Subject: In-line gas flowmeter for our utility skids

We build compressed-air and gas supply skids for factories, and need a thermal gas mass flowmeter with its own display, for DN50 lines. Customers want to see what each line uses and where it leaks. We would take 2,000 a year and aim to pay about 650 euros each.

The meter bolts between gasketed PN16 raised-face flanges to GB/T 9119, in a gap made for 365 mm face to face, within 2 mm. We can give it 600 mm of straight pipe before and 300 mm after. The gases are dry air, nitrogen, oxygen and natural gas, from -20 to 200 °C. Pressure is up to 16 bar cold and 10 bar hot, and every meter is tested at 24 bar. We need 10 to 600 Nm³/h, within 2% of reading, settling within 2 seconds.

The skids stand outdoors at -10 to 40 °C, outside explosion zones, so we ask for IP65. Nothing may reach more than 320 mm above the pipe's centre line or 100 mm to either side of it. One fitter lifts the meter into place, so 10 kg is the limit. Fitters also steady themselves on whatever sticks up: it must take a sideways pull of 350 N at its top.

Each meter gets 24 V DC and at most 20 W. We want 4-20 mA, RS-485, a pulse output and two alarm contacts for 2 A. All of it comes in one screened 12-core cable, 9 mm across, through an M20 x 1.5 entry, with a second entry kept spare. The installer should not have to disturb the electronics to wire it.

Lines run past walls on any side, so the display must be able to face along or across the pipe, either way. Once a year we clean the sensor, without taking the meter out of the line.

---

**What the line and the fitters ask**

The worst cases are:
- 24 bar in the cold test;
- 200 °C gas under electronics that want to stay near ambient;
- 350 N sideways at the top of the head, which bends everything below it.

**Decisions**

1. **Separate supply.** A meter fed by its own 4-20 mA loop has 4 mA x 24 V = 0.1 W at the low end. The heated sensor needs watts at full flow, so I use the 24 V supply. The meter is rated 8 W; the link to its main board is sized for 0.5 A, or 12 W.

2. **Two sheaths side by side.** One sensor is heated and the other reads the gas temperature. One behind the other, the rear one would sit in the front one's wake. They stand across the flow instead, 5.5 mm apart between centres. Each is a 3 mm tube with a 0.5 mm wall, thin for a quick response. Together they span 8.5 mm behind a 10 mm guard window. Two 6 mm sheaths would fill the guard's 12 mm bore. The elements' middles lie 1.4 mm below the pipe's axis.

3. **A welded spool with an open bore.** Stock pipe of 57 x 3.5 mm gives a 50 mm bore. At 24 bar its hoop stress is 2.4 x 50 / (2 x 3.5) = 17 MPa. With the straight runs offered, I add no flow straightener. The pipe stops on a shoulder 4 mm inside each flange, so two shoulders and one saw cut set the 365 mm.

4. **A boss let into the pipe wall.** A boss set on top with a fillet weld would leave a crevice in the gas. This one has a conical saddle edge that centres itself in a conical opening, and is butt welded through the full 3.5 mm wall. It stands 33 mm downstream of the middle.

5. **A probe that lifts out.** Four M5 screws hold the stem's foot on the boss. A compression fitting would also release it, but would lose depth and angle at each cleaning. Here the foot stops metal to metal, and one 3 mm dowel lets it seat one way round only. Pressure lifts the foot with 2.4 MPa x 515 mm² = 1.2 kN. The 350 N pull adds at most 350 x 219 / 39 = 2.0 kN, if the farthest screw took it alone.

6. **A jacketed seal.** Nitrile does not bear 200 °C, and bare rubber is a poor choice in oxygen. I use a PFA-jacketed silicone O-ring of 2.6 mm cord in a 2.05 mm recess: 21% squeeze.

7. **Stem: cool enough, stiff enough.** It is 304 tube, 22 x 3 mm, with 59 mm exposed. Stainless conducts about a tenth of what aluminium would. The pull acts 212 mm above the foot: 350 x 212 / 753 mm³ = 99 MPa, or 104 MPa with the twist from pulling at a cover's end. I allow 126 MPa, 0.6 of the cold yield, because the foot runs hot. A 2 mm wall would reach 136 MPa. Doubling the exposed length would cool better, but reaches 126 MPa in bending alone and puts the top 340 mm above the axis.

8. **A head with two rooms.** In a single room the installer would work among the electronics. A wall splits the barrel instead: display and main board in front, terminals behind, each under its own screwed cover. The head is 170 mm deep.

9. **Four facings without twisted leads.** The head screws down on an M24 thread, then backs off less than a turn to face one of four ways. Two set screws hold it there from opposite sides, each with a 3.5 mm dog in a 3.7 mm keyway. A pull at a cover's end puts 350 x 85 / 11.25 = 2.6 kN on the dogs, of 9.6 mm² each: 275 MPa in shear on one alone, 138 MPa on each of two that share it evenly. Soft 304 yields in shear at about 0.58 x 210 = 121 MPa, so both screws are of hardened steel, zinc plated against rust.

10. **Aluminium head, die-cast.** Barrel and cover rims alone hold about 240 cm³. In stainless they would add 1.25 kg and take the meter past 10 kg. Milling the housing from a block of 112 x 120 x 131 mm would start from 4.8 kg of aluminium each time. At 2,000 a year and this price, dies are the better spend.

11. **A clamped window.** Outside explosion zones the glass need not be cemented. A threaded ring clamps the 78 x 8 mm disc between silicone layers, each squeezed from 1.5 to 1.2 mm.

**How each family is made**

- Pipe, stem tube, rod, sheaths and guard: sawn from stock tube. The pipe's opening and the guard's windows are milled.
- Flanges: forged, turned and drilled, in 304.
- Boss: investment cast in 304, since the saddle would be slow to cut from bar; then bored and tapped.
- Foot, tip plug, sheath caps and window ring: turned. The coupling is turned from hexagon bar.
- Probe parts below the foot: 316L, because walls of 0.5 to 1 mm leave little to lose to corrosion. The heavy spool stays in cheaper 304.
- Housing and covers: die-cast A380 with draft and 0.5 mm of stock on machined faces, then powder coated with threads masked.
- Bezel and window seal: moulded. Cushion and faceplate: die cut. Nameplate: laser cut. Circuit boards: etched FR4, soldered.
- Bought: sensing elements, insulators, display, glass, gland, blanking plug, O-rings, connectors and screws.

**From bare pipe to calibrated meter**

1. Weld the boss into the pipe, then the flanges with their holes in line. Press in the dowel.
2. Weld caps, sheaths, plug and guard, and leak test. Cement in the elements and insulators.
3. Weld the stem, draw the leads through its liner and weld it to the plug. Fit the bung and pot the leads.
4. Lay the seal, lower the probe onto its dowel, tighten crosswise and pressure test.
5. Pass the leads through the housing's neck, screw the housing on, key it, then clip the leads.
6. Fit the board link and main board, then the display, bezel and faceplate, then the terminal board.
7. Glaze and fit the front cover, then the gland, blanking plug, nameplate and rear cover. Calibrate.

**Against the brief**

- Face to face and flanges: met by design, 365 mm and GB/T 9119 DN50 PN16; that welding keeps the length within 2 mm is to be measured.
- Pressure: the flange class bears 16 bar cold and 11 bar at 220 °C. The 24 bar test is still to be done on each meter.
- Gas from -20 to 200 °C: wetted materials are chosen for -40 to 220 °C. The seal's life in oxygen is to be tested. For that gas every wetted part must also be degreased before assembly, a step still missing above.
- 10 to 600 Nm³/h, 2%, 2 seconds, on the straight runs offered: to be tested.
- Outdoors at -10 to 40 °C: the head's temperature over 200 °C gas is to be tested.
- IP65: to be tested; cover and neck O-rings are squeezed 20%.
- Space: height met, 281 of 320 mm above the axis. Width met with the display facing across the pipe, at 85 mm to either side; missed with it facing along the pipe, where the cable gland reaches 108 mm. An elbow gland must replace it before release, reaching at most 100 - 56 = 44 mm from the housing; threading the cores round its bend is to be tried. The model still lacks this gland.
- Mass: about 9 kg by estimate, to be weighed.
- 350 N pull: the stem tube meets it at 104 MPa; its welds are to be tested. Still missed at a cover's end, where the twist puts 2.6 kN on the two set screws: how evenly they share it, and what the keyways and the aluminium neck bear, has to be worked out before release. So do the grade and tightening torque of the foot's screws, whose friction must hold the same twist.
- Supply: rated 8 W of the 20 W allowed; draw and outputs to be tested. The alarm wiring is sized for 3 A.
- Cable and entries: met, with a 9 mm gland bush, two M20 x 1.5 entries and a terminal room of its own. Missed with a wall 100 mm from the axis behind the terminals: the rear cover ends at 85 mm and must move 20 mm to come off. Can your fitters wire the meter before it goes in there?
- Facing: met across the pipe, by four keyways; along it, only once the elbow gland brings the width down.
- Cleaning: four screws free the probe once the line is vented, but it must rise 78 mm to clear the boss. That takes the head to 359 mm, so this is missed where something stands at the 320 mm limit. Staying below it would cost 39 of the 59 mm of stem that keep the head cool; can your skids leave 370 mm free instead, 11 mm more than the lift takes?
- 650 euros at 2,000 a year: not costed. The die-cast head, cast boss, stock tube and 304 spool serve it.

**Weak spots**

- The sheaths' first mode is estimated at 2.3 kHz. Vortices reach it at 33 m/s (0.21 x 33 / 0.003), which a line near atmospheric pressure passes at about 230 m³/h actual. This stays open: how low is your pressure at full flow? If the gas can reach 33 m/s, the sheaths must become shorter or thicker before release. Either way they need a lasting flow test.
- Deposits on the heated sheath lower the reading between cleanings. Whether a year's worth stays within the 2% is to be tested; if not, could you clean more often?
- The clamped window rules out a flameproof rating.
- The board plugs face the dividing wall, so the main and terminal boards must be held outside the mouth to be plugged.

design.py (build123d, millimetres) builds the pieces and their assembly, and ends with product, the parts list, where each made piece names the folder of its shop programs. Part 1 of 2:

FILE: design.py
"""Flanged thermal gas mass flowmeter, DN50 PN16, 24 V DC. The gas runs toward +x."""
from functools import cache
from math import cos, radians, sin, tan

from build123d import *


PITCH = {3: 0.5, 4: 0.7, 5: 0.8, 18: 1.5, 20: 1.5, 24: 1.5, 90: 2}
STOCK = 0.5  # on machined faces of die castings

# Spool. Flanges mate as GB/T 9119 DN50 PN16, raised face; in 304 that class bears 16 bar cold and 11 bar at 220 C.
LENGTH = 365
PIPE_D, PIPE_WALL, PIPE_SETBACK = 57, 3.5, 4
FLANGE_D, FLANGE_T = 165, 20
HUB, HUB_D, HUB_ROOT_D = 3, 65, 68  # a low turned hub, with a 3 mm fillet weld on it, in place of a heavy bead
FACE_D, FACE_H = 99, 2
FLANGE_SOCKET, FLANGE_BORE = 57.5, 54  # the pipe, of class D4 (0.5%), stops on the shoulder between them
BOLT_CIRCLE, BOLT_HOLE, BOLTS = 125, 18, 4
PIPE_L = LENGTH - 2 * PIPE_SETBACK
AXIS_Z, STEM_X = FLANGE_D / 2, 33

# Boss and stem; heights are above the pipe's axis.
BOSS_D, BOSS_TOP, BOSS_CUP, WAIST_D, WAIST_Z, SADDLE_R = 44, 62, 45, 28, 35, 4
SADDLE_D, SADDLE_BEVEL = 40, 30  # the saddle is let into the pipe's wall, and butt welded right through it
FOOT_T, SCREW_CIRCLE, SCREWS, WASHER_T = 7, 35, 4, 1.2
SCREW_HOLE, SCREW_DEPTH = 5.5, 9.5
DOWEL_D, DOWEL_L, DOWEL_IN, DOWEL_HOLE, DOWEL_ROOM = 3, 8, 5, 3.5, 4  # lets the probe seat one way round only
DOWEL_AT = Rot(0, 0, 180 / SCREWS) * Pos(SCREW_CIRCLE / 2, 0)
STEM_D, STEM_WALL = 22, 3
HEX_TOP, HEX_AF, HEX_H, CONE_H, CONE_D, HEX_TURN = 148, 32, 12, 8, 26, -13
PORT_D, PILOT_D, PILOT_L, FOOT_BORE = 16, 18, 6, 10
GAS_SEAL_BORE, GAS_SEAL_CORD, RECESS_D, RECESS_H = 20.3, 2.6, 25.6, 2.05
SOCKET, SOCKET_PLAY = 3, 0.2  # weld sockets of the tubes
NECK_MOUTH, NECK_MOUTH_L, LEAD_INS = 26, 8, (1.2, 8.85)  # wide enough for the O-ring to pass the set screws' holes
NECK_BORE, NECK_BORE_L, NECK_THREAD, SPIGOT_L, NECK_SEAL_Z = 25, 16.5, 24, 31, 10.5
# The head is run home, backed off less than a turn to face one of four ways, and keyed by the dogs of two set screws
SET_SCREW_D, SET_SCREW_Z, SET_SCREW_L, DOG_D, DOG_L = 5, 5, 8, 3.5, 2.5
KEYWAYS, KEYWAY_W, KEYWAY_RUN = 4, 3.7, 2.5
KEYWAY_Z = SET_SCREW_Z + PITCH[NECK_THREAD] / 2
CUP_D, CUP_L, BUNG_T, POTTING_L, LEAD_HOLE = 14, 20, 3, 15, 10  # potting cup
CORD, GROOVE_W, GROOVE_H = 2, 2.65, 1.6  # O-rings and their grooves
STEM_Z = BOSS_TOP + FOOT_T - SOCKET
STEM_L = HEX_TOP - HEX_H - CONE_H + SOCKET - STEM_Z

# Probe: two sheaths side by side across the flow, their elements on the pipe's axis
ROD_D, ROD_WALL = 14, 1
PLUG_Z, PLUG_SPIGOT, PLUG_COLLAR = 22, 2, 3
SHEATH_D, SHEATH_WALL, SHEATH_HOLE, SHEATH_Y, TIP_Z, CAP_T = 3, 0.5, 3.1, 2.75, -8, 0.6
SHEATH_SOCKET, FUNNEL_D = 5, 3.6
ELEMENT_D, ELEMENT_L, LEG_D, LEG_L, LEG_X = 1.8, 12, 0.35, 32, 0.4
GUARD_L, SLOT_W, SLOT_L, SLOT_R, SLOT_Z = 40, 10, 30, 3.5, 19
PLUG_L = 2 * PLUG_SPIGOT + PLUG_COLLAR
ROD_Z = PLUG_Z + PLUG_SPIGOT + PLUG_COLLAR
ROD_L = BOSS_TOP - PILOT_L + SOCKET - ROD_Z
SHEATH_L, SHEATH_BORE = PLUG_Z + SHEATH_SOCKET - TIP_Z, SHEATH_D - 2 * SHEATH_WALL
ELEMENT_TOP = TIP_Z + CAP_T + ELEMENT_L
INSULATOR_L = 28

# Housing, about the middle of its barrel, which lies along y.
HEAD_Z = 230
BARREL_D, COLLAR_D, SHOULDER_Y, MOUTH_Y = 89, 97, 40, 60
ROOM_D, ROOM_DRAFT, WALL_Y, WALL_T, GROMMET_D = 81, 1.2, 8, 3.5, 25  # the harness plug passes the grommet's hole
COVER_THREAD, SEAL_BORE, SEAL_Y, RELIEF_Y, RELIEF_W = 90, 91, 41.3, 45, 3
NECK_D, NECK_L, THROAT_D, THROAT_BORE, NECK_TAP = 36, 21, 33, 15, 34
SIDE_X = 56
ENTRY_D, ENTRY_Y, ENTRY_Z, ENTRY_THREAD, ENTRY_TAP, ENTRY_END = 27, 22, 34, 20, 15, 8  # cable entries: M20 x 1.5
PAD_L, PAD_H, PAD_Y, PAD_RIM, PAD_FLOOR, PLATE_T, PLATE_SCREWS = 42, 30, -8, 3, 45, 1, (34, 22)  # lengths along y
LUG_X, LUG_Z, LUG_D, EARTH_WASHER_T = -50, -32, 10, 0.8
LOCK_Z, LOCK_Y, LOCK_L, LOCK_D, LOCK_HEAD = -53.3, 34.6, 15, 9, 4
EARTH_Y, EARTH_Z, EARTH_SEAT_D = 35, 29, 12  # inner earth post; both seats are spot-faced and masked
POST_R, POST_Y, POST_W, EAR_W = 35, 41, 6, 7.6
M3_HOLE, M3_DEPTH, M4_DEPTH = 3.4, 8, 9.5
NECK_Z, KEYWAY_R = HEX_TOP - HEAD_Z, NECK_D / 2 - SET_SCREW_L
FRONT_ANGLES, REAR_ANGLES = (45, 135, 225, 315), (30, 150, 210, 330)  # of the board posts
FRONT_POSTS, REAR_POSTS = ([(POST_R * cos(radians(a)), POST_R * sin(radians(a))) for a in angles] for angles in (FRONT_ANGLES, REAR_ANGLES))
PLATE_HOLES = [(i * PLATE_SCREWS[0] / 2, j * PLATE_SCREWS[1] / 2) for i, j in ((1, 1), (-1, 1), (-1, -1), (1, -1))]

# Covers, from the rim outward.
COVER_D, COVER_H, BAND_H, CREST_D, DISH_D, DISH_H, WINDOW_D = 102, 45, 27, 85, 77, 6, 53
FLUTES, BAR_W, BAR_R, BAR_TURN = 40, 10, 31, -26
FLUTE_ROWS = [(BAND_H + 2, 48.8, 2.6), (COVER_H - 7, 46, 3.3), (COVER_H, 41, 3.7)]  # height, root radius, width
THREAD_Z, STEP_Z, SEAT_Z, TROUGH_R, TROUGH_H = 7, 31, 36, 34.5, 4.5
GLASS_D, GLASS_T, GLASS_SEAT_D = 78, 8, 81
# Greased silicone lies on both sides of the glass, squeezed 20% when the ring is tight on the cover's step
SEAL_H, LIP_T, LIP_SET, LIP_BORE, CUSHION_D = 7, 1.5, 1.2, 56, 80.6
RING_BORE, RING_T, PIN_HOLE, PIN_DEPTH, PIN_R = 66, 10, 4, 3, 38
GLASS_Z = SEAT_Z - LIP_SET - GLASS_T
RING_SKIRT = STEP_Z - GLASS_Z + LIP_SET

# Boards and display.
BOARD_D, BOARD_T, BOARD_HOLE, BOARD_FLAT, NOTCH_Z, STANDOFF_L = 78, 1.6, 3.2, 22, 24, 11
STACK_Y, STACK_PINS, STACK_PITCH, STACK_H, HEADER_H, HEADER_PIN = 21, 12, 2.54, 7, 2.5, 6  # board-to-board connector
PROBE_PLUG, MAIN_PLUG, TERMINAL_PLUG = (0, -31), (-22, 13), (-8, -29)  # JST PH sockets, facing the wall
LCD_W, LCD_H, LCD_T = 40, 26, 7.5
VIEW_W, VIEW_H, FRAME, FOIL_R = 34, 19, 1.5, 2
BEZEL_D, BEZEL_H, BEZEL_WALL, FOIL_D, FOIL_T = 62, 9.8, 2, 59, 0.125
KEY_PITCH, KEY_Y, KEY_SLOT = 11, -19, 12  # the faceplate flexes over one slot onto three keys
KEYS = [(k * KEY_PITCH, KEY_Y) for k in (-1, 0, 1)]
DISPLAY_Y = POST_Y + BOARD_T + STANDOFF_L
BEZEL_Y = DISPLAY_Y + BOARD_T

# Gland and blanking plug, from their seats outward.
GLAND_AF, GLAND_HEX, GLAND_D, GLAND_L, NUT_GAP, NUT_HEX, NUT_THREAD, BLANK_H, BLANK_TURN = 24, 12, 22, 40, 4.5, 6, 18, 7, -17
ENTRY_SEAL_T, ENTRY_SEAL_SET = 1.5, 1.2
STUB_L, CABLE_D, BUSH_Z, BUSH_L, BUSH_D, THRUST_T, NUT_DEPTH = 13, 9, 15, 14, 16, 1, 15

# Wiring.
PAIR_D, PAIR_R = 1.7, 2  # each twisted pair of the probe passes bung and potting on its own
PAIRS = {name: (PAIR_R * cos(radians(a)), PAIR_R * sin(radians(a))) for name, a in (("heater", 240), ("sense", 0), ("reference", 120))}
WELD_PITCH, SENSE_BACK = 1, 3  # the sense pair is welded nearer to the element than the heater pair
LINER_D, LINER_BORE = 9, 8  # keeps the pairs and their welds off the steel of rod and stem
CLIP_D, CLIP_T, CLIP_W, CLIP_REACH = 3, 0.8, 7, 7  # P-clip that holds the probe leads clear of the throat's edge
CLIP_Y, CLIP_Z, CLIP_BOSS_D, LEDGE = 1, -21, 8, 2.5  # its boss on the wall
LINK_D = 4  # the grommet's bore, which grips the sleeve of the board link
EYELET_T, STRIP_X = 0.8, -30  # ring terminal of the field cable's screen, and the end of its jacket
BUNG_Z, WELD_Z, GLAND_X = HEX_TOP + SPIGOT_L - CUP_L, ELEMENT_TOP + LEG_L, SIDE_X + ENTRY_SEAL_SET
LINER_L = BUNG_Z - PLUG_Z - PLUG_L

# Turned outlines: (radius, height).
FLANGE_FRONT = [(FACE_D / 2, 0), (FACE_D / 2 + FACE_H, FACE_H), (FLANGE_D / 2 - 1, FACE_H), (FLANGE_D / 2, FACE_H + 1)]
FLANGE_BACK = [(HUB_D / 2, FLANGE_T + HUB), (HUB_ROOT_D / 2, FLANGE_T), (FLANGE_D / 2 - 1, FLANGE_T), (FLANGE_D / 2, FLANGE_T - 1)]
FLANGE_IN = [(FLANGE_SOCKET / 2 + 0.6, FLANGE_T + HUB), (FLANGE_SOCKET / 2, FLANGE_T + HUB - 1.5), (FLANGE_SOCKET / 2, PIPE_SETBACK),
             (FLANGE_BORE / 2, PIPE_SETBACK)]
BOSS_IN = [(RECESS_D / 2, BOSS_TOP), (RECESS_D / 2, BOSS_TOP - RECESS_H), (PILOT_D / 2, BOSS_TOP - RECESS_H),
           (PILOT_D / 2, BOSS_TOP - PILOT_L - 3), (PORT_D / 2, BOSS_TOP - PILOT_L - 3)]
PILOT_R, STEM_SOCKET_R, ROD_SOCKET_R = PILOT_D / 2 - 0.05, (STEM_D + SOCKET_PLAY) / 2, (ROD_D + SOCKET_PLAY) / 2
FOOT_OUT = [(PILOT_R - 0.5, -PILOT_L), (PILOT_R, 0.5 - PILOT_L), (PILOT_R, 0), (BOSS_D / 2 - 0.5, 0), (BOSS_D / 2, 0.5)]
FOOT_RIM = [(BOSS_D / 2 - 0.3, FOOT_T), (BOSS_D / 2, FOOT_T - 0.3)]
FOOT_LOWER = [(ROD_SOCKET_R, -PILOT_L), (ROD_SOCKET_R, SOCKET - PILOT_L), (FOOT_BORE / 2, SOCKET - PILOT_L)]
FOOT_UPPER = [(STEM_SOCKET_R, FOOT_T), (STEM_SOCKET_R, FOOT_T - SOCKET), (FOOT_BORE / 2, FOOT_T - SOCKET)]
SPIGOT_R, JOURNAL_R, LAND_Z, CONE_Z = NECK_BORE / 2 - 0.05, NECK_MOUTH / 2 - 0.05, NECK_BORE_L - 1.5, -HEX_H - CONE_H
COUPLING_OUT = [(NECK_THREAD / 2 - 1.2, SPIGOT_L), (NECK_THREAD / 2, SPIGOT_L - 1.2), (NECK_THREAD / 2, LAND_Z),
                (SPIGOT_R, LAND_Z - 0.5), (SPIGOT_R, NECK_MOUTH_L), (JOURNAL_R, NECK_MOUTH_L - 0.5), (JOURNAL_R, 0),
                (HEX_AF / 2, 0), (HEX_AF / 2 + 3, -1.5)]
COUPLING_CONE = [(CONE_D / 2, CONE_Z), (HEX_AF / 2 + 3, -HEX_H)]
COUPLING_IN = [(STEM_SOCKET_R, CONE_Z), (STEM_SOCKET_R, CONE_Z + SOCKET), (CUP_D / 2, CONE_Z + SOCKET)]
# Grooves: (root radius, from, width), for the O-ring and the thread's run-out.
COUPLING_GROOVES = [(NECK_BORE / 2 - GROOVE_H, NECK_SEAL_Z, GROOVE_W), (NECK_THREAD / 2 - 1.1, LAND_Z, RELIEF_W)]
PLUG_R, CAP_R = ROD_D / 2 - ROD_WALL - 0.1, SHEATH_BORE / 2 - 0.1
CAP_OUT = [(CAP_R - 0.15, CAP_T), (CAP_R, CAP_T - 0.15), (CAP_R, 0), (SHEATH_D / 2, 0), (SHEATH_D / 2, -CAP_T)]
MOUTH_OUT = [(COVER_THREAD / 2 - 1.5, MOUTH_Y), (COVER_THREAD / 2, MOUTH_Y - 1.5), (COVER_THREAD / 2, RELIEF_Y + 1),
             (SEAL_BORE / 2 - 0.1, RELIEF_Y), (SEAL_BORE / 2 - 0.1, SHOULDER_Y), (COLLAR_D / 2 + 1, SHOULDER_Y)]
MOUTH_GROOVES = [(SEAL_BORE / 2 - GROOVE_H, SEAL_Y, GROOVE_W), (COVER_THREAD / 2 - 1.4, RELIEF_Y, RELIEF_W)]
COVER_MOUTH = [(SEAL_BORE / 2 + 0.6, 0), (SEAL_BORE / 2, 1.2), (SEAL_BORE / 2, THREAD_Z)]
GLASS_SEAT = [(GLASS_SEAT_D / 2, STEP_Z), (GLASS_SEAT_D / 2, SEAT_Z), (WINDOW_D / 2, SEAT_Z),
              (WINDOW_D / 2, COVER_H - DISH_H + 1)]
COVER_RELIEF = (COVER_THREAD / 2 + 0.3, STEP_Z - RELIEF_W, RELIEF_W)

ON_BASE = (Align.CENTER, Align.CENTER, Align.MIN)
FRONT, REAR = Rot(90, 0, 0), Rot(0, 0, 180) * Rot(90, 0, 0)  # z outward, y up
LEFT, RIGHT = Rot(0, 0, -90) * FRONT, Rot(0, 0, 90) * FRONT
DOWN = Rot(180, 0, 0)
EARTH_SEATS = [LEFT * Pos(-ENTRY_Y, LUG_Z, -LUG_X), REAR * Pos(0, EARTH_Z, EARTH_Y)]
CLIP_SEAT = FRONT * Pos(-CLIP_REACH, CLIP_Z, CLIP_Y)


def revolved(*outline):
    """An outline of (radius, height) turned about z; a third number rounds that corner."""
    with BuildPart() as p:
        with BuildSketch(Plane.XZ) as s:
            Polygon(*[corner[:2] for corner in outline], align=None)
            for r, z, radius in (corner for corner in outline if len(corner) == 3):
                fillet(s.vertices().sort_by_distance((r, z))[0], radius)
        revolve(axis=Axis.Z)
    return p.part


def ring(outside, bore, length, z=0):
    with BuildPart() as p:
        with BuildSketch(Plane.XY.offset(z)):
            Circle(outside / 2)
            Circle(bore / 2, mode=Mode.SUBTRACT)
        extrude(amount=length)
    return p.part


def tapped(d, depth):
    """A blind thread toward -z, its core drilled three pitches deeper."""
    core, end = (d - PITCH[d]) / 2, -depth - 3 * PITCH[d]
    return revolved((0, 1), (d / 2, 1), (d / 2, -depth), (core, -depth), (core, end), (0, end))


def hexagon(af, height, z=0, crown=1):
    with BuildPart() as p:
        with BuildSketch(Plane.XY.offset(z)):
            RegularPolygon(af / 2, 6, major_radius=False, rotation=30)
        extrude(amount=height)
        add(revolved((0, z), (af / 2, z), (0.6 * af, z + 1), (0.6 * af, z + height - crown),
                     (af / 2 - crown, z + height), (0, z + height)), mode=Mode.INTERSECT)
    return p.part


def saddle_cone():
    """The opening in the pipe's crown, in which the saddle centres itself."""
    return revolved((0, 0), *[(SADDLE_D / 2 + (z - PIPE_D / 2) * tan(radians(SADDLE_BEVEL)), z) for z in (0, AXIS_Z)], (0, AXIS_Z))


def make_pipe():
    with BuildPart() as p:
        add(RIGHT * ring(PIPE_D, PIPE_D - 2 * PIPE_WALL, PIPE_L, -PIPE_L / 2))
        with Locations((STEM_X, 0, 0)):
            add(saddle_cone(), mode=Mode.SUBTRACT)
    return p.part


def make_flange():
    with BuildPart() as p:
        add(revolved((FLANGE_BORE / 2, 0), *FLANGE_FRONT, *FLANGE_BACK[::-1], *FLANGE_IN))
        with PolarLocations(BOLT_CIRCLE / 2, BOLTS, 180 / BOLTS):
            Hole(BOLT_HOLE / 2)
    return p.part


def boss_casting(top):
    """A necked cup that blends into a saddle, which takes the place of a piece of the pipe's wall."""
    with BuildPart() as p:
        add(revolved((0, 0), (WAIST_D / 2, 0), (WAIST_D / 2, WAIST_Z, 3), (BOSS_D / 2, BOSS_CUP, 3), (BOSS_D / 2, top), (0, top)))
        Cylinder(PIPE_D / 2, 2 * BOSS_D, rotation=(0, 90, 0))
        fillet(p.edges(Select.NEW), SADDLE_R)
        Cylinder(PIPE_D / 2 - PIPE_WALL, 2 * BOSS_D, rotation=(0, 90, 0), mode=Mode.SUBTRACT)
        add(saddle_cone(), mode=Mode.INTERSECT)
    return p.part


def make_boss():
    with BuildPart() as p:
        add(boss_casting(BOSS_TOP))
        add(revolved((0, BOSS_TOP), *BOSS_IN, (PORT_D / 2, 0), (0, 0)), mode=Mode.SUBTRACT)
        with Locations((0, 0, BOSS_TOP)), PolarLocations(SCREW_CIRCLE / 2, SCREWS):
            add(tapped(5, SCREW_DEPTH), mode=Mode.SUBTRACT)
        with Locations(DOWEL_AT * Pos(0, 0, BOSS_TOP)):
            CounterBoreHole(DOWEL_D / 2 - 0.1, DOWEL_D / 2, DOWEL_IN + 0.5, DOWEL_IN + 1.5)
    return p.part


def make_stem_foot():
    with BuildPart() as p:
        add(revolved(*FOOT_OUT, *FOOT_RIM[::-1], *FOOT_UPPER, *FOOT_LOWER[::-1]))
        with PolarLocations(SCREW_CIRCLE / 2, SCREWS):
            Hole(SCREW_HOLE / 2)
        with Locations(DOWEL_AT * DOWN):
            Hole(DOWEL_HOLE / 2, DOWEL_ROOM)
    return p.part


def make_stem_tube():
    return ring(STEM_D, STEM_D - 2 * STEM_WALL, STEM_L)


def make_coupling():
    with BuildPart() as p:
        with BuildSketch(Plane.XY.offset(CONE_Z)):
            RegularPolygon(HEX_AF / 2, 6, major_radius=False)
        extrude(amount=SPIGOT_L - CONE_Z)
        add(revolved((0, SPIGOT_L), *COUPLING_OUT, *COUPLING_CONE[::-1], *COUPLING_IN, (CUP_D / 2, 0), (0, 0)), mode=Mode.INTERSECT)
        for root, z, width in COUPLING_GROOVES:
            add(ring(HEX_AF, 2 * root, width, z), mode=Mode.SUBTRACT)
        with BuildSketch(*[Rot(0, 0, k * 360 / KEYWAYS - HEX_TURN) * REAR * Pos(0, KEYWAY_Z, KEYWAY_R) for k in range(KEYWAYS)]):
            SlotCenterToCenter(KEYWAY_RUN, KEYWAY_W, rotation=90)
        extrude(amount=SET_SCREW_L, mode=Mode.SUBTRACT)
        with Locations((0, 0, SPIGOT_L)):
            CounterBoreHole(LEAD_HOLE / 2, CUP_D / 2, CUP_L)
    return p.part


def round_leads(d, length):
    with BuildPart() as p:
        Cylinder(d / 2, length, align=ON_BASE)
        with Locations(*PAIRS.values()):
            Hole(PAIR_D / 2)
    return p.part


def make_lead_bung():
    """The three pairs are drawn through it with a needle; it grips them, and shuts the cup's floor for the resin."""
    return round_leads(CUP_D + 0.3, BUNG_T)


def make_potting():
    return round_leads(CUP_D, POTTING_L)


def make_probe_rod():
    return ring(ROD_D, ROD_D - 2 * ROD_WALL, ROD_L)


def make_tip_plug():
    with BuildPart() as p:
        Cylinder(PLUG_R, PLUG_L, align=ON_BASE)
        with Locations((0, 0, PLUG_SPIGOT)):
            Cylinder(ROD_D / 2, PLUG_COLLAR, align=ON_BASE)
        with GridLocations(0, 2 * SHEATH_Y, 1, 2):
            Cylinder(SHEATH_HOLE / 2, SHEATH_SOCKET, align=ON_BASE, mode=Mode.SUBTRACT)
            with Locations((0, 0, PLUG_L)):  # leads the element in
                CounterSinkHole(SHEATH_BORE / 2, FUNNEL_D / 2, counter_sink_angle=90)
    return p.part


def make_guard():
    with BuildPart() as p:
        add(ring(ROD_D, ROD_D - 2 * ROD_WALL, GUARD_L))
        with BuildSketch(Plane.YZ), Locations((0, SLOT_Z)):
            RectangleRounded(SLOT_W, SLOT_L, SLOT_R)
        extrude(amount=ROD_D, both=True, mode=Mode.SUBTRACT)
    return p.part


def make_sheath():
    return ring(SHEATH_D, SHEATH_BORE, SHEATH_L)


def make_sheath_cap():
    return revolved((0, CAP_T), *CAP_OUT, (0, -CAP_T))


def room(floor, angles):
    """A compartment along z, from its floor out through the mouth, with four posts for a board."""
    with BuildPart() as p:
        with BuildSketch(Plane.XY.offset(POST_Y)) as s:
            Circle(ROOM_D / 2)
            with Locations(*[Rot(0, 0, a) * Pos(POST_R + POST_W, 0) for a in angles]):
                SlotCenterToCenter(2 * POST_W, POST_W, mode=Mode.SUBTRACT)
            fillet([v for v in s.vertices() if abs(v.Y) > 1 and Vector(v).length > ROOM_D / 2 - 0.1], 2.5)
        extrude(amount=floor - POST_Y)
        draft(p.faces().filter_by(Plane.XY, reverse=True), Plane.XY.offset(POST_Y), -ROOM_DRAFT)
        fillet(p.faces().sort_by(Axis.Z)[0].edges(), 1.2)
        flare = MOUTH_Y + STOCK - POST_Y
        with Locations((0, 0, POST_Y)):
            Cone(ROOM_D / 2, ROOM_D / 2 + 0.5, flare, align=ON_BASE)
    return p.part


def clip_boss():
    """About its seat. The ledge beside the clip keeps it from turning with its screw."""
    edge = -CLIP_W / 2 - 0.6
    with BuildPart() as p:
        with BuildSketch(Plane.XY.offset(LEDGE)), Locations((0, -LEDGE / 2)):
            SlotCenterToCenter(LEDGE, CLIP_BOSS_D, rotation=90)
        extrude(amount=-LEDGE - CLIP_Y - WALL_Y - WALL_T)
        draft(p.faces().filter_by(Plane.XY, reverse=True), Plane.XY, 3)
        with BuildSketch(Plane.YZ) as s:
            Polygon((edge, 0), (CLIP_W, 0), (CLIP_W, LEDGE), (edge - 0.3, LEDGE), align=None)
            fillet(s.vertices().sort_by_distance((edge, 0))[0], 0.5)
        extrude(amount=CLIP_BOSS_D, both=True, mode=Mode.SUBTRACT)
    return p.part


@cache
def housing_cores():
    """The hollows that the slides form: electronics room, terminal room and neck."""
    with BuildPart() as front:
        add(room(-WALL_Y, FRONT_ANGLES))
        with Locations((-CLIP_REACH, CLIP_Z, CLIP_Y)):
            add(clip_boss(), mode=Mode.SUBTRACT)
        fillet(front.edges(Select.NEW), 1.5)
        with Locations((0, 0, -WALL_Y - WALL_T)):
            Cone(GROMMET_D / 2, GROMMET_D / 2 + 0.3, WALL_T, align=ON_BASE)
    with BuildPart() as rear:
        add(room(WALL_Y + WALL_T, REAR_ANGLES))
        with Locations((0, EARTH_Z, WALL_Y)):
            Cone(LUG_D / 2, LUG_D / 2 - 0.7, EARTH_Y + STOCK - WALL_Y, align=ON_BASE, mode=Mode.SUBTRACT)
        fillet(rear.edges(Select.NEW), 1.5)
    with BuildPart() as neck:
        bore, core = NECK_BORE / 2 - STOCK, (NECK_THREAD - PITCH[NECK_THREAD]) / 2 - STOCK
        step, floor = NECK_Z + NECK_BORE_L - STOCK, -BARREL_D / 2 + 0.5
        add(revolved((0, NECK_Z - STOCK), (bore, NECK_Z - STOCK), (bore - 0.5, step - 2), (core, step), (core - 0.6, floor, 1.5),
                     (THROAT_BORE / 2 + 0.3, floor), (THROAT_BORE / 2 - 0.3, -POST_R), (0, -POST_R)))
        add(FRONT * front.part, mode=Mode.SUBTRACT)
    return FRONT * front.part, REAR * rear.part, neck.part


def side_cores():
    """What a die half hollows along z: the field of a pad and a cable entry."""
    with BuildPart() as field:
        with BuildSketch(Plane.XY.offset(SIDE_X)) as s:
            Rectangle(PAD_L - 2 * PAD_RIM, PLATE_SCREWS[1] - 2 * PAD_RIM)
            Rectangle(PLATE_SCREWS[0] - 2 * PAD_RIM, PAD_H - 2 * PAD_RIM)
            fillet(s.vertices(), 1.8)
        extrude(amount=PAD_FLOOR - SIDE_X)
        draft(field.faces().filter_by(Plane.XY, reverse=True), Plane.XY.offset(SIDE_X), -3)
        fillet(field.faces().sort_by(Axis.Z)[0].edges(), 1)
    core = (ENTRY_THREAD - PITCH[ENTRY_THREAD]) / 2 - STOCK
    return field.part, revolved((0, ENTRY_END), (core - 1, ENTRY_END, 1), (core, SIDE_X + STOCK), (0, SIDE_X + STOCK))


def lock_boss():
    with BuildPart() as p:
        with BuildSketch(Plane.YZ), Locations((LOCK_Z, LOCK_Y - LOCK_L / 2)):
            Rectangle(3 * LOCK_D, LOCK_L)
        extrude(amount=LOCK_D, both=True, taper=2)
        with BuildSketch(), Locations((0, LOCK_Z)):
            Circle(LOCK_D / 2)
            Rectangle(LOCK_D, LOCK_D + 1, align=(Align.CENTER, Align.MIN))
        extrude(amount=SHOULDER_Y, mode=Mode.INTERSECT)
    return p.part


@cache
def housing_shell():
    """The casting as the two die halves form it, parted at x = 0."""
    barrel = [(BARREL_D / 2, SHOULDER_Y - 6), (COLLAR_D / 2, SHOULDER_Y - 2.5), (COLLAR_D / 2, SHOULDER_Y + STOCK),
              (SEAL_BORE / 2 + STOCK, SHOULDER_Y + 2 * STOCK, 1), (COVER_THREAD / 2 + STOCK, MOUTH_Y + STOCK), (0, MOUTH_Y + STOCK)]
    field, entry = side_cores()
    with BuildPart() as p:
        Cylinder(BARREL_D / 2, 2 * MOUTH_Y, rotation=(90, 0, -25))
        # cable entries
        add(Pos(0, ENTRY_Y, ENTRY_Z) * Rot(0, 90, 0) * revolved(
            (0, -SIDE_X - STOCK), (ENTRY_D / 2, -SIDE_X - STOCK), (ENTRY_D / 2 + 1, 0), (ENTRY_D / 2, SIDE_X + STOCK), (0, SIDE_X + STOCK)))
        fillet(p.edges(Select.NEW), 1.5)
        # neck
        add(revolved((0, NECK_Z - STOCK), (NECK_D / 2, NECK_Z - STOCK), (NECK_D / 2, NECK_Z + NECK_L - 2),
                     (THROAT_D / 2, NECK_Z + NECK_L + 2), (THROAT_D / 2, 0), (0, 0)))
        fillet(p.edges(Select.NEW), 2)
        # side pads
        with BuildSketch(Plane.YZ), Locations((PAD_Y, 0)):
            RectangleRounded(PAD_L + 3, PAD_H + 3, PAD_RIM + 1.5)
        extrude(amount=SIDE_X, both=True, taper=1.5)
        fillet([e for e in p.edges(Select.NEW) if abs(e.center().X) > 1], 1.5)
        # earth lug and its rib
        with BuildSketch(Plane.YZ.offset(LUG_X / 2 + 5)), Locations((ENTRY_Y, LUG_Z)):
            Circle(LUG_D / 2)
            Rectangle(4.5, -LUG_Z - PAD_H / 2 + 2, align=(Align.CENTER, Align.MIN))
        extrude(amount=LUG_X / 2 - 5 - STOCK, taper=1)
        fillet(p.edges(Select.NEW), 0.8)
        # lock bosses
        with Locations(FRONT, REAR):
            add(lock_boss())
        fillet(p.edges(Select.NEW), 0.8)
        # collars and mouths
        with Locations(FRONT, REAR):
            add(revolved((0, SHOULDER_Y - 6), *barrel))
        for side in (LEFT, RIGHT):
            add([Pos(0, PAD_Y) * side * field, Pos(0, ENTRY_Y, ENTRY_Z) * side * entry], mode=Mode.SUBTRACT)
    return p.part


def make_housing():
    with BuildPart() as p:
        add(housing_shell())
        for core in housing_cores():
            add(core, mode=Mode.SUBTRACT)
        with Locations(FRONT, REAR):
            add(revolved((0, MOUTH_Y), *MOUTH_OUT, (COLLAR_D / 2 + 1, MOUTH_Y + 1), (0, MOUTH_Y + 1)), mode=Mode.SUBTRACT)
            for root, y, width in MOUTH_GROOVES:
                add(ring(COLLAR_D, 2 * root, width, y), mode=Mode.SUBTRACT)
            add(Pos(0, LOCK_Z, LOCK_Y) * tapped(4, M4_DEPTH), mode=Mode.SUBTRACT)
        with Locations((0, ENTRY_Y, ENTRY_Z)), Locations(LEFT, RIGHT), Locations((0, 0, SIDE_X)):
            Cylinder(ENTRY_D / 2 + 1, 1, align=ON_BASE, mode=Mode.SUBTRACT)
            add(tapped(ENTRY_THREAD, ENTRY_TAP), mode=Mode.SUBTRACT)
        with Locations(*[FRONT * Pos(x, z, POST_Y) for x, z in FRONT_POSTS], *[REAR * Pos(x, z, POST_Y) for x, z in REAR_POSTS],
                       *[RIGHT * Pos(PAD_Y + y, z, SIDE_X) for y, z in PLATE_HOLES], CLIP_SEAT):
            add(tapped(3, M3_DEPTH), mode=Mode.SUBTRACT)
        with Locations(*EARTH_SEATS):
            Cylinder(EARTH_SEAT_D / 2, 1, align=ON_BASE, mode=Mode.SUBTRACT)
            add(tapped(4, M4_DEPTH), mode=Mode.SUBTRACT)
        with Locations((0, 0, NECK_Z)):
            add(revolved((0, -1), (NECK_D, -1), (NECK_D, 0), (NECK_MOUTH / 2 + 0.7, 0), (NECK_MOUTH / 2, LEAD_INS[0]),
                         (NECK_MOUTH / 2, NECK_MOUTH_L), (NECK_BORE / 2, LEAD_INS[1]), (NECK_BORE / 2, NECK_BORE_L), (0, NECK_BORE_L)),
                mode=Mode.SUBTRACT)
            add(DOWN * tapped(NECK_THREAD, NECK_TAP), mode=Mode.SUBTRACT)
            with Locations(Pos(0, 0, SET_SCREW_Z) * REAR):
                Cylinder(SET_SCREW_D / 2, 2 * NECK_D, mode=Mode.SUBTRACT)  # through both sides
    return p.part


@cache
def cover_outside():
    """A dished cap with a fluted shoulder and two bars for a spanner."""
    r, floor = COVER_D / 2, COVER_H - DISH_H
    with BuildPart() as flute:
        for z, root, width in FLUTE_ROWS:
            with BuildSketch(Plane.XY.offset(z)), Locations((root, 0)):
                RectangleRounded(r + 2 - root, width, 1, align=(Align.MIN, Align.CENTER))
        loft(ruled=True)
    with BuildPart() as p:
        add(revolved((0, -STOCK), (r, -STOCK), (r - 0.4, BAND_H), (r - 1.2, BAND_H + 1), (r - 2.5, COVER_H - 5, 4), (CREST_D / 2, COVER_H),
                     (DISH_D / 2, COVER_H), (WINDOW_D / 2 + 1, floor), (0, floor)))
        with BuildSketch(Plane.XY.offset(floor)), PolarLocations(BAR_R - 1, 2):
            RectangleRounded(CREST_D / 2 - BAR_R + 1, BAR_W + 1, 1.5, align=(Align.MIN, Align.CENTER))
        extrude(amount=DISH_H, taper=5)
        with Locations(*[Rot(0, 0, half + (k + 0.5) * 360 / FLUTES) for half in (0, 180) for k in range(1, FLUTES // 2 - 1)]):
            add(flute.part, mode=Mode.SUBTRACT)
    return p.part


def cover_hollow(window):
    """The inside as cast; a trough thins the wall under the crest."""
    core, side, seat = (COVER_THREAD - PITCH[COVER_THREAD]) / 2 - STOCK, GLASS_SEAT_D / 2 - STOCK, SEAT_Z - STOCK
    with BuildPart() as p:
        with BuildSketch(Plane.XZ) as s:
            Polygon((0, -STOCK), (SEAL_BORE / 2 - STOCK, -STOCK), (SEAL_BORE / 2 - 0.8, THREAD_Z - 2), (core, THREAD_Z - STOCK),
                    (core - 0.5, STEP_Z - STOCK), (side, STEP_Z - STOCK), (side - 0.6, seat + TROUGH_H), (TROUGH_R + 3, seat + TROUGH_H),
                    (TROUGH_R, seat), (0, seat), align=None)
            fillet([v for v in s.vertices() if v.X > 0 and v.Y > 0], 1)
        revolve(axis=Axis.Z)
        if window:
            with Locations((0, 0, seat)):
                Cone(WINDOW_D / 2 - STOCK, WINDOW_D / 2 - 0.8, COVER_H - DISH_H - seat, align=ON_BASE)
    return p.part


def make_cover(window):
    bore = [(0, -1), (COVER_D, -1), (COVER_D, 0), *COVER_MOUTH, (COVER_THREAD / 2, THREAD_Z), (COVER_THREAD / 2, STEP_Z)]
    bore += GLASS_SEAT if window else []
    root, z, width = COVER_RELIEF
    with BuildPart() as p:
        add(cover_outside())
        add(cover_hollow(window), mode=Mode.SUBTRACT)
        add(revolved(*bore, (0, bore[-1][1])), mode=Mode.SUBTRACT)
        with Locations((0, 0, z)):
            Cylinder(root, width, align=ON_BASE, mode=Mode.SUBTRACT)
    return p.part


def make_front_cover():
    return make_cover(window=True)


def make_rear_cover():
    return make_cover(window=False)


def make_window_seal():
    """A cup that centres the glass and seals its face; z = 0 is the back of its lip."""
    with BuildPart() as p:
        Cylinder(GLASS_SEAT_D / 2, SEAL_H, align=ON_BASE)
        with Locations((0, 0, SEAL_H)):
            CounterBoreHole(LIP_BORE / 2, GLASS_D / 2, SEAL_H - LIP_T)
    return p.part


def make_window_cushion():
    return ring(CUSHION_D, RING_BORE, LIP_T)


def make_window_ring():
    with BuildPart() as p:
        add(ring(COVER_THREAD, RING_BORE, RING_T))
        chamfer(p.faces().sort_by(Axis.Z)[-1].outer_wire().edges(), 1)
        with Locations((0, 0, RING_T)):
            Hole(GLASS_SEAT_D / 2, RING_SKIRT)
        with PolarLocations(PIN_R, 2):  # for a pin spanner
            Hole(PIN_HOLE / 2, PIN_DEPTH)
    return p.part


def make_board(posts, flat=None):
    with BuildPart() as p:
        with BuildSketch():
            Circle(BOARD_D / 2)
            if flat:
                with Locations((0, flat)):
                    Rectangle(BOARD_D, BOARD_D, align=(Align.CENTER, Align.MIN), mode=Mode.SUBTRACT)
                with Locations((0, NOTCH_Z)):
                    Circle(EARTH_SEAT_D / 2, mode=Mode.SUBTRACT)
            with Locations(*posts):
                Circle(BOARD_HOLE / 2, mode=Mode.SUBTRACT)
        extrude(amount=BOARD_T)
    return p.part


def make_main_board():
    return make_board(FRONT_POSTS)


def make_display_board():
    return make_board(FRONT_POSTS)


def make_terminal_board():
    """The field cables come down to the terminals over its flat; its notch leaves a fingertip room at the earth screw."""
    return make_board(REAR_POSTS, BOARD_FLAT)


def bezel_hollow():
    r = BEZEL_D / 2 - BEZEL_WALL
    return revolved((0, 0), (r + 0.3, 0), (r, BEZEL_H - BEZEL_WALL, 0.6), (0, BEZEL_H - BEZEL_WALL))


def make_bezel():
    with BuildPart() as p:
        Cone(BEZEL_D / 2 + 0.3, BEZEL_D / 2, BEZEL_H, align=ON_BASE)
        fillet(p.edges().sort_by(Axis.Z)[-1], 1.5)
        with BuildSketch(), Locations(*[Rot(0, 0, a) * Pos(POST_R - EAR_W / 2, 0) for a in FRONT_ANGLES]):
            SlotCenterToCenter(EAR_W, EAR_W)
        extrude(amount=BEZEL_WALL, taper=2)
        add(bezel_hollow(), mode=Mode.SUBTRACT)
        with BuildSketch(Plane.XY.offset(BEZEL_H)):
            RectangleRounded(VIEW_W, VIEW_H, 1.5)
            with Locations((0, KEY_Y)):
                SlotCenterToCenter(2 * KEY_PITCH, KEY_SLOT)
        extrude(amount=-BEZEL_WALL, taper=3, mode=Mode.SUBTRACT)
        with Locations(*FRONT_POSTS):
            Hole(M3_HOLE / 2)
    return p.part


def make_faceplate():
    with BuildPart() as p:
        with BuildSketch():
            Circle(FOIL_D / 2)
            RectangleRounded(VIEW_W + 2 * FRAME, VIEW_H + 2 * FRAME, FOIL_R, mode=Mode.SUBTRACT)
        extrude(amount=FOIL_T)
    return p.part


def make_nameplate():
    with BuildPart() as p:
        with BuildSketch():
            RectangleRounded(PAD_L, PAD_H, PAD_RIM)
            with Locations(*PLATE_HOLES):
                Circle(M3_HOLE / 2, mode=Mode.SUBTRACT)
        extrude(amount=PLATE_T)
    return p.part


# Bought parts.

def make_disc(d, height):
    with BuildPart() as p:
        Cylinder(d / 2, height, align=ON_BASE)
    return p.part


def make_element():
    """Its two bare nickel legs reach through the insulator."""
    with BuildPart() as p:
        Cylinder(ELEMENT_D / 2, ELEMENT_L, align=ON_BASE)
        with Locations((0, 0, ELEMENT_L)), GridLocations(2 * LEG_X, 0, 2, 1):
            Cylinder(LEG_D / 2, LEG_L, align=ON_BASE)
    return p.part


def make_insulator():
    with BuildPart() as p:
        Cylinder(ELEMENT_D / 2, INSULATOR_L, align=ON_BASE)
        with GridLocations(2 * LEG_X, 0, 2, 1):
            Hole(0.3)
    return p.part


def make_o_ring(bore, cord=CORD):
    with BuildPart() as p:
        Torus((bore + cord) / 2, cord / 2)
    return p.part


def make_cap_screw(d, length, head, key):
    with BuildPart() as p:
        add(revolved((0, -length), (0.38 * d, -length), (d / 2, 0.12 * d - length), (d / 2, 0), (head / 2, 0),
                     (head / 2, 0.9 * d), (head / 2 - 0.08 * d, d), (0, d)))
        with BuildSketch(Plane.XY.offset(d)):
            RegularPolygon(key / 2, 6, major_radius=False)
        extrude(amount=-0.55 * d, mode=Mode.SUBTRACT)
    return p.part


def make_pan_screw(d, length, head, height):
    with BuildPart() as p:
        add(revolved((0, -length), (0.38 * d, -length), (d / 2, 0.12 * d - length), (d / 2, 0), (head / 2, 0), (head / 2, height), (0, height)))
        fillet(p.edges().filter_by(GeomType.CIRCLE).sort_by(Axis.Z)[-1], height / 2)
        with BuildSketch(Plane.XY.offset(height)):
            Rectangle(d, d / 5)
            Rectangle(d / 5, d)
        extrude(amount=-0.6 * height, mode=Mode.SUBTRACT)
    return p.part


def make_set_screw():
    r, dog, neck = SET_SCREW_D / 2, DOG_D / 2, DOG_L - SET_SCREW_L
    with BuildPart() as p:
        add(revolved((0, -SET_SCREW_L), (dog, -SET_SCREW_L), (dog, neck), (r, neck + r - dog), (r, 0), (0, 0)))
        with BuildSketch():
            RegularPolygon(r / 2, 6, major_radius=False)
        extrude(amount=-3, mode=Mode.SUBTRACT)
    return p.part


def make_standoff():
    with BuildPart() as p:
        with BuildSketch():
            RegularPolygon(2.5, 6, major_radius=False)
        extrude(amount=STANDOFF_L)
        add(DOWN * make_disc(3, 8))
        with Locations((0, 0, STANDOFF_L)):
            Hole(1.5, 7)
    return p.part


def make_lcd():
    with BuildPart() as p:
        Box(LCD_W, LCD_H, LCD_T, align=ON_BASE)
    return p.part


def make_stack(socket):
    """One half of the board-to-board connector, from the main board's face; the standoffs alone space the boards."""
    with BuildPart() as p:
        with BuildSketch(Plane.XY.offset(0 if socket else STANDOFF_L)):
            Rectangle(STACK_PINS * STACK_PITCH, STACK_PITCH)
        extrude(amount=STACK_H if socket else -HEADER_H)
        with BuildSketch(Plane.XY.offset(STANDOFF_L - HEADER_H)), GridLocations(STACK_PITCH, 0, STACK_PINS, 1):
            Rectangle(0.64, 0.64)
        extrude(amount=-HEADER_PIN, mode=Mode.SUBTRACT if socket else Mode.ADD)
    return p.part


def make_dowel():
    with BuildPart() as p:
        Cylinder(DOWEL_D / 2, DOWEL_L, align=ON_BASE)
        chamfer(p.edges().filter_by(GeomType.CIRCLE), 0.3)
    return p.part


def make_grommet():
    """It opens at its slit to go round the finished harness."""
    with BuildPart() as p:
        add(ring(GROMMET_D + 3, LINK_D, WALL_T + 3, -1.5))
        add(ring(2 * GROMMET_D, GROMMET_D, WALL_T), mode=Mode.SUBTRACT)
        Box(0.1, GROMMET_D, GROMMET_D, align=(Align.CENTER, Align.MAX, Align.CENTER), mode=Mode.SUBTRACT)
    return p.part


def make_lead_clip():
    """A P-clip as screwed shut, about its screw; the loop lies along y."""
    r = CLIP_D / 2 + CLIP_T
    with BuildPart() as p:
        with BuildSketch(Plane.XZ):
            with Locations((CLIP_REACH, 0)):
                Rectangle(CLIP_REACH + CLIP_W / 2, 2 * CLIP_T, align=(Align.MAX, Align.MIN))
            with Locations((CLIP_REACH, r)):
                Circle(r)
                Circle(CLIP_D / 2, mode=Mode.SUBTRACT)
        extrude(amount=CLIP_W / 2, both=True)
        Hole(M3_HOLE / 2)
    return p.part


def make_gland_body():
    with BuildPart() as p:
        add(hexagon(GLAND_AF, GLAND_HEX))
        add(revolved((0, -STUB_L), (ENTRY_THREAD / 2, -STUB_L), (ENTRY_THREAD / 2, 0), (GLAND_D / 2, 0), (GLAND_D / 2, GLAND_L - 0.5),
                     (GLAND_D / 2 - 0.5, GLAND_L), (0, GLAND_L)))
        with Locations((0, 0, GLAND_L)):
            CounterBoreHole(CABLE_D / 2 + 1, BUSH_D / 2, GLAND_L - BUSH_Z)
            Hole(NUT_THREAD / 2, NUT_DEPTH)
    return p.part


def make_gland_nut():
    with BuildPart() as p:
        add(hexagon(GLAND_AF, NUT_HEX, GLAND_L + NUT_GAP))
        with BuildSketch(Plane.XY.offset(BUSH_Z + BUSH_L + THRUST_T)):
            Circle(NUT_THREAD / 2)
        extrude(until=Until.NEXT)
        Hole(CABLE_D / 2 + 1, 2 * GLAND_L)
    return p.part


def make_gland_bush():
    """The field cable has pierced the skin that keeps the entry shut in transit."""
    return ring(BUSH_D, CABLE_D, BUSH_L)


def make_blanking_plug():
    with BuildPart() as p:
        add(hexagon(GLAND_AF, BLANK_H, crown=2.5))
        add(DOWN * make_disc(ENTRY_THREAD, STUB_L))
    return p.part


def thread(male, d, start, end):
    """A thread between two points, or two heights on the z axis."""
    start, end = ([0, 0, v] if isinstance(v, (int, float)) else list(v) for v in (start, end))
    return {"male": male, "d": d, "pitch": PITCH[d], "from": start, "to": end}


def made(folder, material, finish, **more):
    return {"folder": folder, "material": material, "finish": finish, **more}


def bought(name, material, finish, **more):
    return {"bought": name, "material": material, "finish": finish, **more}


def copies(name, first, last):
    return [f"{name}-{k}" for k in range(first, last + 1)]


def put(what, way=None, travel=None):
    step = {"put": [what] if isinstance(what, str) else what}
    return step | {"from": way, "travel": travel} if way else step


def in_stem(x, y, z):
    return [STEM_X + x, y, AXIS_Z + z]


def in_head(x, y, z):
    return in_stem(x, y, HEAD_Z + z)

if __name__ == "__main__":
    stem = Pos(STEM_X, 0, AXIS_Z)
    head = stem * Pos(0, 0, HEAD_Z)
    front, rear = head * FRONT, head * REAR
    lid = front * Pos(0, 0, SHOULDER_Y) * Rot(0, 0, BAR_TURN)
    gland, blank = (head * Pos(0, ENTRY_Y, ENTRY_Z) * side * Pos(0, 0, GLAND_X) for side in (LEFT, RIGHT))
    pins = [stem * Pos(0, y, 0) for y in (-SHEATH_Y, SHEATH_Y)]
    stem_screws = [stem * Pos(0, 0, BOSS_TOP + FOOT_T) * at for at in PolarLocations(SCREW_CIRCLE / 2, SCREWS)]
    earths = [head * seat * Pos(0, 0, lift) for seat, lift in zip(EARTH_SEATS, (0, EYELET_T))]
    flange, sheath, cap, insulator, element = make_flange(), make_sheath(), make_sheath_cap(), make_insulator(), make_element()
    m3, m4 = make_pan_screw(3, 8, 5.6, 2.4), make_pan_screw(4, 10, 8, 3.1)
    m5, lock = make_cap_screw(5, 16, 8.5, 4), make_cap_screw(4, 8, 7, 3)
    standoff, squeeze = make_standoff(), (LIP_T - LIP_SET) / 2

    assembly = Compound(children=[
        Pos(0, 0, AXIS_Z) * make_pipe(),  # Pipe-1
        Pos(-LENGTH / 2, 0, AXIS_Z) * RIGHT * flange,  # Flange-1
        Pos(LENGTH / 2, 0, AXIS_Z) * LEFT * flange,  # Flange-2
        stem * make_boss(),  # Boss-1
        stem * DOWEL_AT * Pos(0, 0, BOSS_TOP - DOWEL_IN) * make_dowel(),  # Dowel-1
        stem * Pos(0, 0, BOSS_TOP - RECESS_H / 2) * make_o_ring(GAS_SEAL_BORE, GAS_SEAL_CORD),  # Stem seal-1
        stem * Pos(0, 0, BOSS_TOP) * make_stem_foot(),  # Stem foot-1
        *[at * ring(8.8, 5.1, WASHER_T) for at in stem_screws],  # Spring washer
        *[at * Pos(0, 0, WASHER_T) * m5 for at in stem_screws],  # Stem screw
        stem * Pos(0, 0, STEM_Z) * make_stem_tube(),  # Stem tube-1
        stem * Pos(0, 0, HEX_TOP) * Rot(0, 0, HEX_TURN) * make_coupling(),  # Coupling-1
        stem * Pos(0, 0, BUNG_Z) * make_lead_bung(),  # Lead bung-1
        stem * Pos(0, 0, BUNG_Z + BUNG_T) * make_potting(),  # Potting-1
        stem * Pos(0, 0, HEX_TOP + NECK_SEAL_Z + GROOVE_W / 2) * make_o_ring(21.5),  # Neck O-ring-1
        stem * Pos(0, 0, ROD_Z) * make_probe_rod(),  # Probe rod-1
        stem * Pos(0, 0, PLUG_Z) * make_tip_plug(),  # Tip plug-1
        stem * Pos(0, 0, PLUG_Z + PLUG_SPIGOT - GUARD_L) * make_guard(),  # Guard-1
        *[at * Pos(0, 0, TIP_Z) * sheath for at in pins],  # Sheath
        *[at * Pos(0, 0, TIP_Z) * cap for at in pins],  # Sheath cap
        pins[0] * Pos(0, 0, TIP_Z + CAP_T) * element,  # Heated RTD-1
        pins[1] * Pos(0, 0, TIP_Z + CAP_T) * element,  # Reference RTD-1
        *[at * Pos(0, 0, ELEMENT_TOP) * insulator for at in pins],  # Lead insulator
        stem * Pos(0, 0, PLUG_Z + PLUG_L) * ring(LINER_D, LINER_BORE, LINER_L),  # Stem liner-1
        head * make_housing(),  # Housing-1
        *[end * Pos(0, NECK_Z + SET_SCREW_Z, NECK_D / 2) * make_set_screw() for end in (rear, front)],  # Set screw
        rear * Pos(0, 0, WALL_Y) * make_grommet(),  # Grommet-1
        head * CLIP_SEAT * make_lead_clip(),  # Lead clip-1
        head * CLIP_SEAT * Pos(0, 0, 2 * CLIP_T) * m3,  # Clip screw-1
        *[at * ring(9, 4.3, EARTH_WASHER_T) for at in earths],  # Earth washer
        *[at * ring(7, 4.1, WASHER_T, EARTH_WASHER_T) for at in earths],  # Earth spring washer
        *[at * Pos(0, 0, EARTH_WASHER_T + WASHER_T) * m4 for at in earths],  # Earth screw
        front * Pos(0, 0, POST_Y) * make_main_board(),  # Main board-1
        *[front * Pos(x, z, POST_Y + BOARD_T) * standoff for x, z in FRONT_POSTS],  # Standoff
        front * Pos(0, STACK_Y, POST_Y + BOARD_T) * make_stack(socket=True),  # Stacking socket-1
        front * Pos(0, STACK_Y, POST_Y + BOARD_T) * make_stack(socket=False),  # Stacking header-1
        front * Pos(0, 0, DISPLAY_Y) * make_display_board(),  # Display board-1
        front * Pos(0, 0, BEZEL_Y) * make_lcd(),  # LCD-1
        front * Pos(0, 0, BEZEL_Y) * make_bezel(),  # Bezel-1
        front * Pos(0, 0, BEZEL_Y + BEZEL_H) * make_faceplate(),  # Faceplate-1
        rear * Pos(0, 0, POST_Y) * make_terminal_board(),  # Terminal board-1
        *[front * Pos(x, z, BEZEL_Y + BEZEL_WALL) * m3 for x, z in FRONT_POSTS],  # Board screw
        *[rear * Pos(x, z, POST_Y + BOARD_T) * m3 for x, z in REAR_POSTS],  # Board screw
        *[end * Pos(0, 0, SEAL_Y + GROOVE_W / 2) * make_o_ring(87) for end in (front, rear)],  # Cover O-ring
        *[end * Pos(0, LOCK_Z, SHOULDER_Y - LOCK_HEAD) * lock for end in (front, rear)],  # Lock screw
        lid * make_front_cover(),  # Front cover-1
        lid * Pos(0, 0, SEAT_Z + squeeze) * DOWN * make_window_seal(),  # Window seal-1
        lid * Pos(0, 0, GLASS_Z + squeeze) * DOWN * make_window_cushion(),  # Window cushion-1
        lid * Pos(0, 0, GLASS_Z) * make_disc(GLASS_D, GLASS_T),  # Window-1
        lid * Pos(0, 0, STEP_Z - RING_T) * make_window_ring(),  # Window ring-1
        rear * Pos(0, 0, SHOULDER_Y) * Rot(0, 0, BAR_TURN) * make_rear_cover(),  # Rear cover-1
        *[at * Pos(0, 0, -(ENTRY_SEAL_T + ENTRY_SEAL_SET) / 2) * ring(GLAND_AF, ENTRY_THREAD, ENTRY_SEAL_T) for at in (gland, blank)],  # Entry seal
        gland * make_gland_body(),  # Gland body-1
        gland * Pos(0, 0, BUSH_Z) * make_gland_bush(),  # Gland bush-1
        gland * Pos(0, 0, BUSH_Z + BUSH_L) * ring(BUSH_D - 0.2, CABLE_D + 2, THRUST_T),  # Gland washer-1
        gland * make_gland_nut(),  # Gland nut-1
        blank * Rot(0, 0, BLANK_TURN) * make_blanking_plug(),  # Blanking plug-1
        head * RIGHT * Pos(PAD_Y, 0, SIDE_X) * make_nameplate(),  # Nameplate-1
        *[head * RIGHT * Pos(PAD_Y + y, z, SIDE_X + PLATE_T) * m3 for y, z in PLATE_HOLES],  # Plate screw
    ])

    SS304, SS316, A380 = "stainless steel 304", "stainless steel 316L", "aluminium A380"
    MATT, BRIGHT, TURQUOISE = "bead-blasted stainless steel", "polished stainless steel", "#6fd3e8 paint"
    UP, LOW, FORE, AFT, INLET, OUTLET = [0, 0, 1], [0, 0, -1], [0, -1, 0], [0, 1, 0], [-1, 0, 0], [1, 0, 0]
    CENTRE_Z = AXIS_Z + HEAD_Z
    UNLOCKED = round(360 * (SHOULDER_Y - LOCK_HEAD - LOCK_Y) / PITCH[4])
    SLACKENED, TIGHTENED = (360 * run / PITCH[NUT_THREAD] for run in (GLAND_L - BUSH_Z - BUSH_L - THRUST_T, NUT_GAP))
    UNSCREWED = 360 * (MOUTH_Y - SHOULDER_Y - THREAD_Z) / PITCH[COVER_THREAD]

    # Harnesses, all inside the stem and head
    # Three twisted pairs of nickel-plated PTFE wire for 260 C, with contacts SPH-002T; they stay twisted in their sleeve.
    # Heater and sense pair share the Pt20's two legs: a four-wire connection.
    # The PTFE shrink sleeve over each leg and its welds is not drawn
    probe_leads = {
        "name": "Probe leads", "after": "Lead insulator-2",
        "ends": {**{name: {"on": on, "by": "weld", "at": in_stem(0, y, z), "out": UP, "row": OUTLET, "pitch": WELD_PITCH}
                    for name, on, y, z in (("heater", "Heated RTD-1", -SHEATH_Y, WELD_Z),
                                           ("sense", "Heated RTD-1", LEG_X - SHEATH_Y, WELD_Z - SENSE_BACK),
                                           ("reference", "Reference RTD-1", SHEATH_Y, WELD_Z))},
                 "main": {"board": "Main board-1", "ref": "J2", "fitted_in_place": True}},
        "holds": {**{f"{name} {hold}": {"by": by, "at": in_stem(x, y, BUNG_Z + z), "along": UP, "after": by} for name, (x, y) in PAIRS.items()
                     for hold, by, z in (("bung", "Lead bung-1", BUNG_T / 2), ("potting", "Potting-1", BUNG_T / 2 + POTTING_L))},
                  "throat": {"at": in_head(0, 0, -ROOM_D / 2), "along": UP},
                  "clip": {"by": "Lead clip-1", "at": in_head(0, -CLIP_Y - CLIP_T - CLIP_D / 2, CLIP_Z), "along": UP, "after": "Clip screw-1"}},
        "runs": [*[{"via": [name, length, f"{name} bung", POTTING_L, f"{name} potting", 14.5, "throat"], "cover": "twisted"}
                   for name, length in zip(PAIRS, (123.5, 126.5, 123.5))],
                 {"via": ["throat", 20, "clip", 110, in_head(14, -4, 2), in_head(31, -10, 0), in_head(20, -16, -18), "main"],
                  "cover": "white sleeve"}],
        "wires": [[net, f"main.{pin}", to, f"AWG26 PTFE {colour}", amps] for pin, (net, to, colour, amps) in enumerate((
            ("BRIDGE", "heater.1", "red", 0.48), ("SHUNT", "heater.2", "black", 0.48),
            ("HIGH", "sense.1", "orange", 0.001), ("LOW", "sense.2", "grey", 0.001),
            ("REFERENCE", "reference.1", "white", 0.001), ("BALANCE", "reference.2", "blue", 0.001)), 1)]}
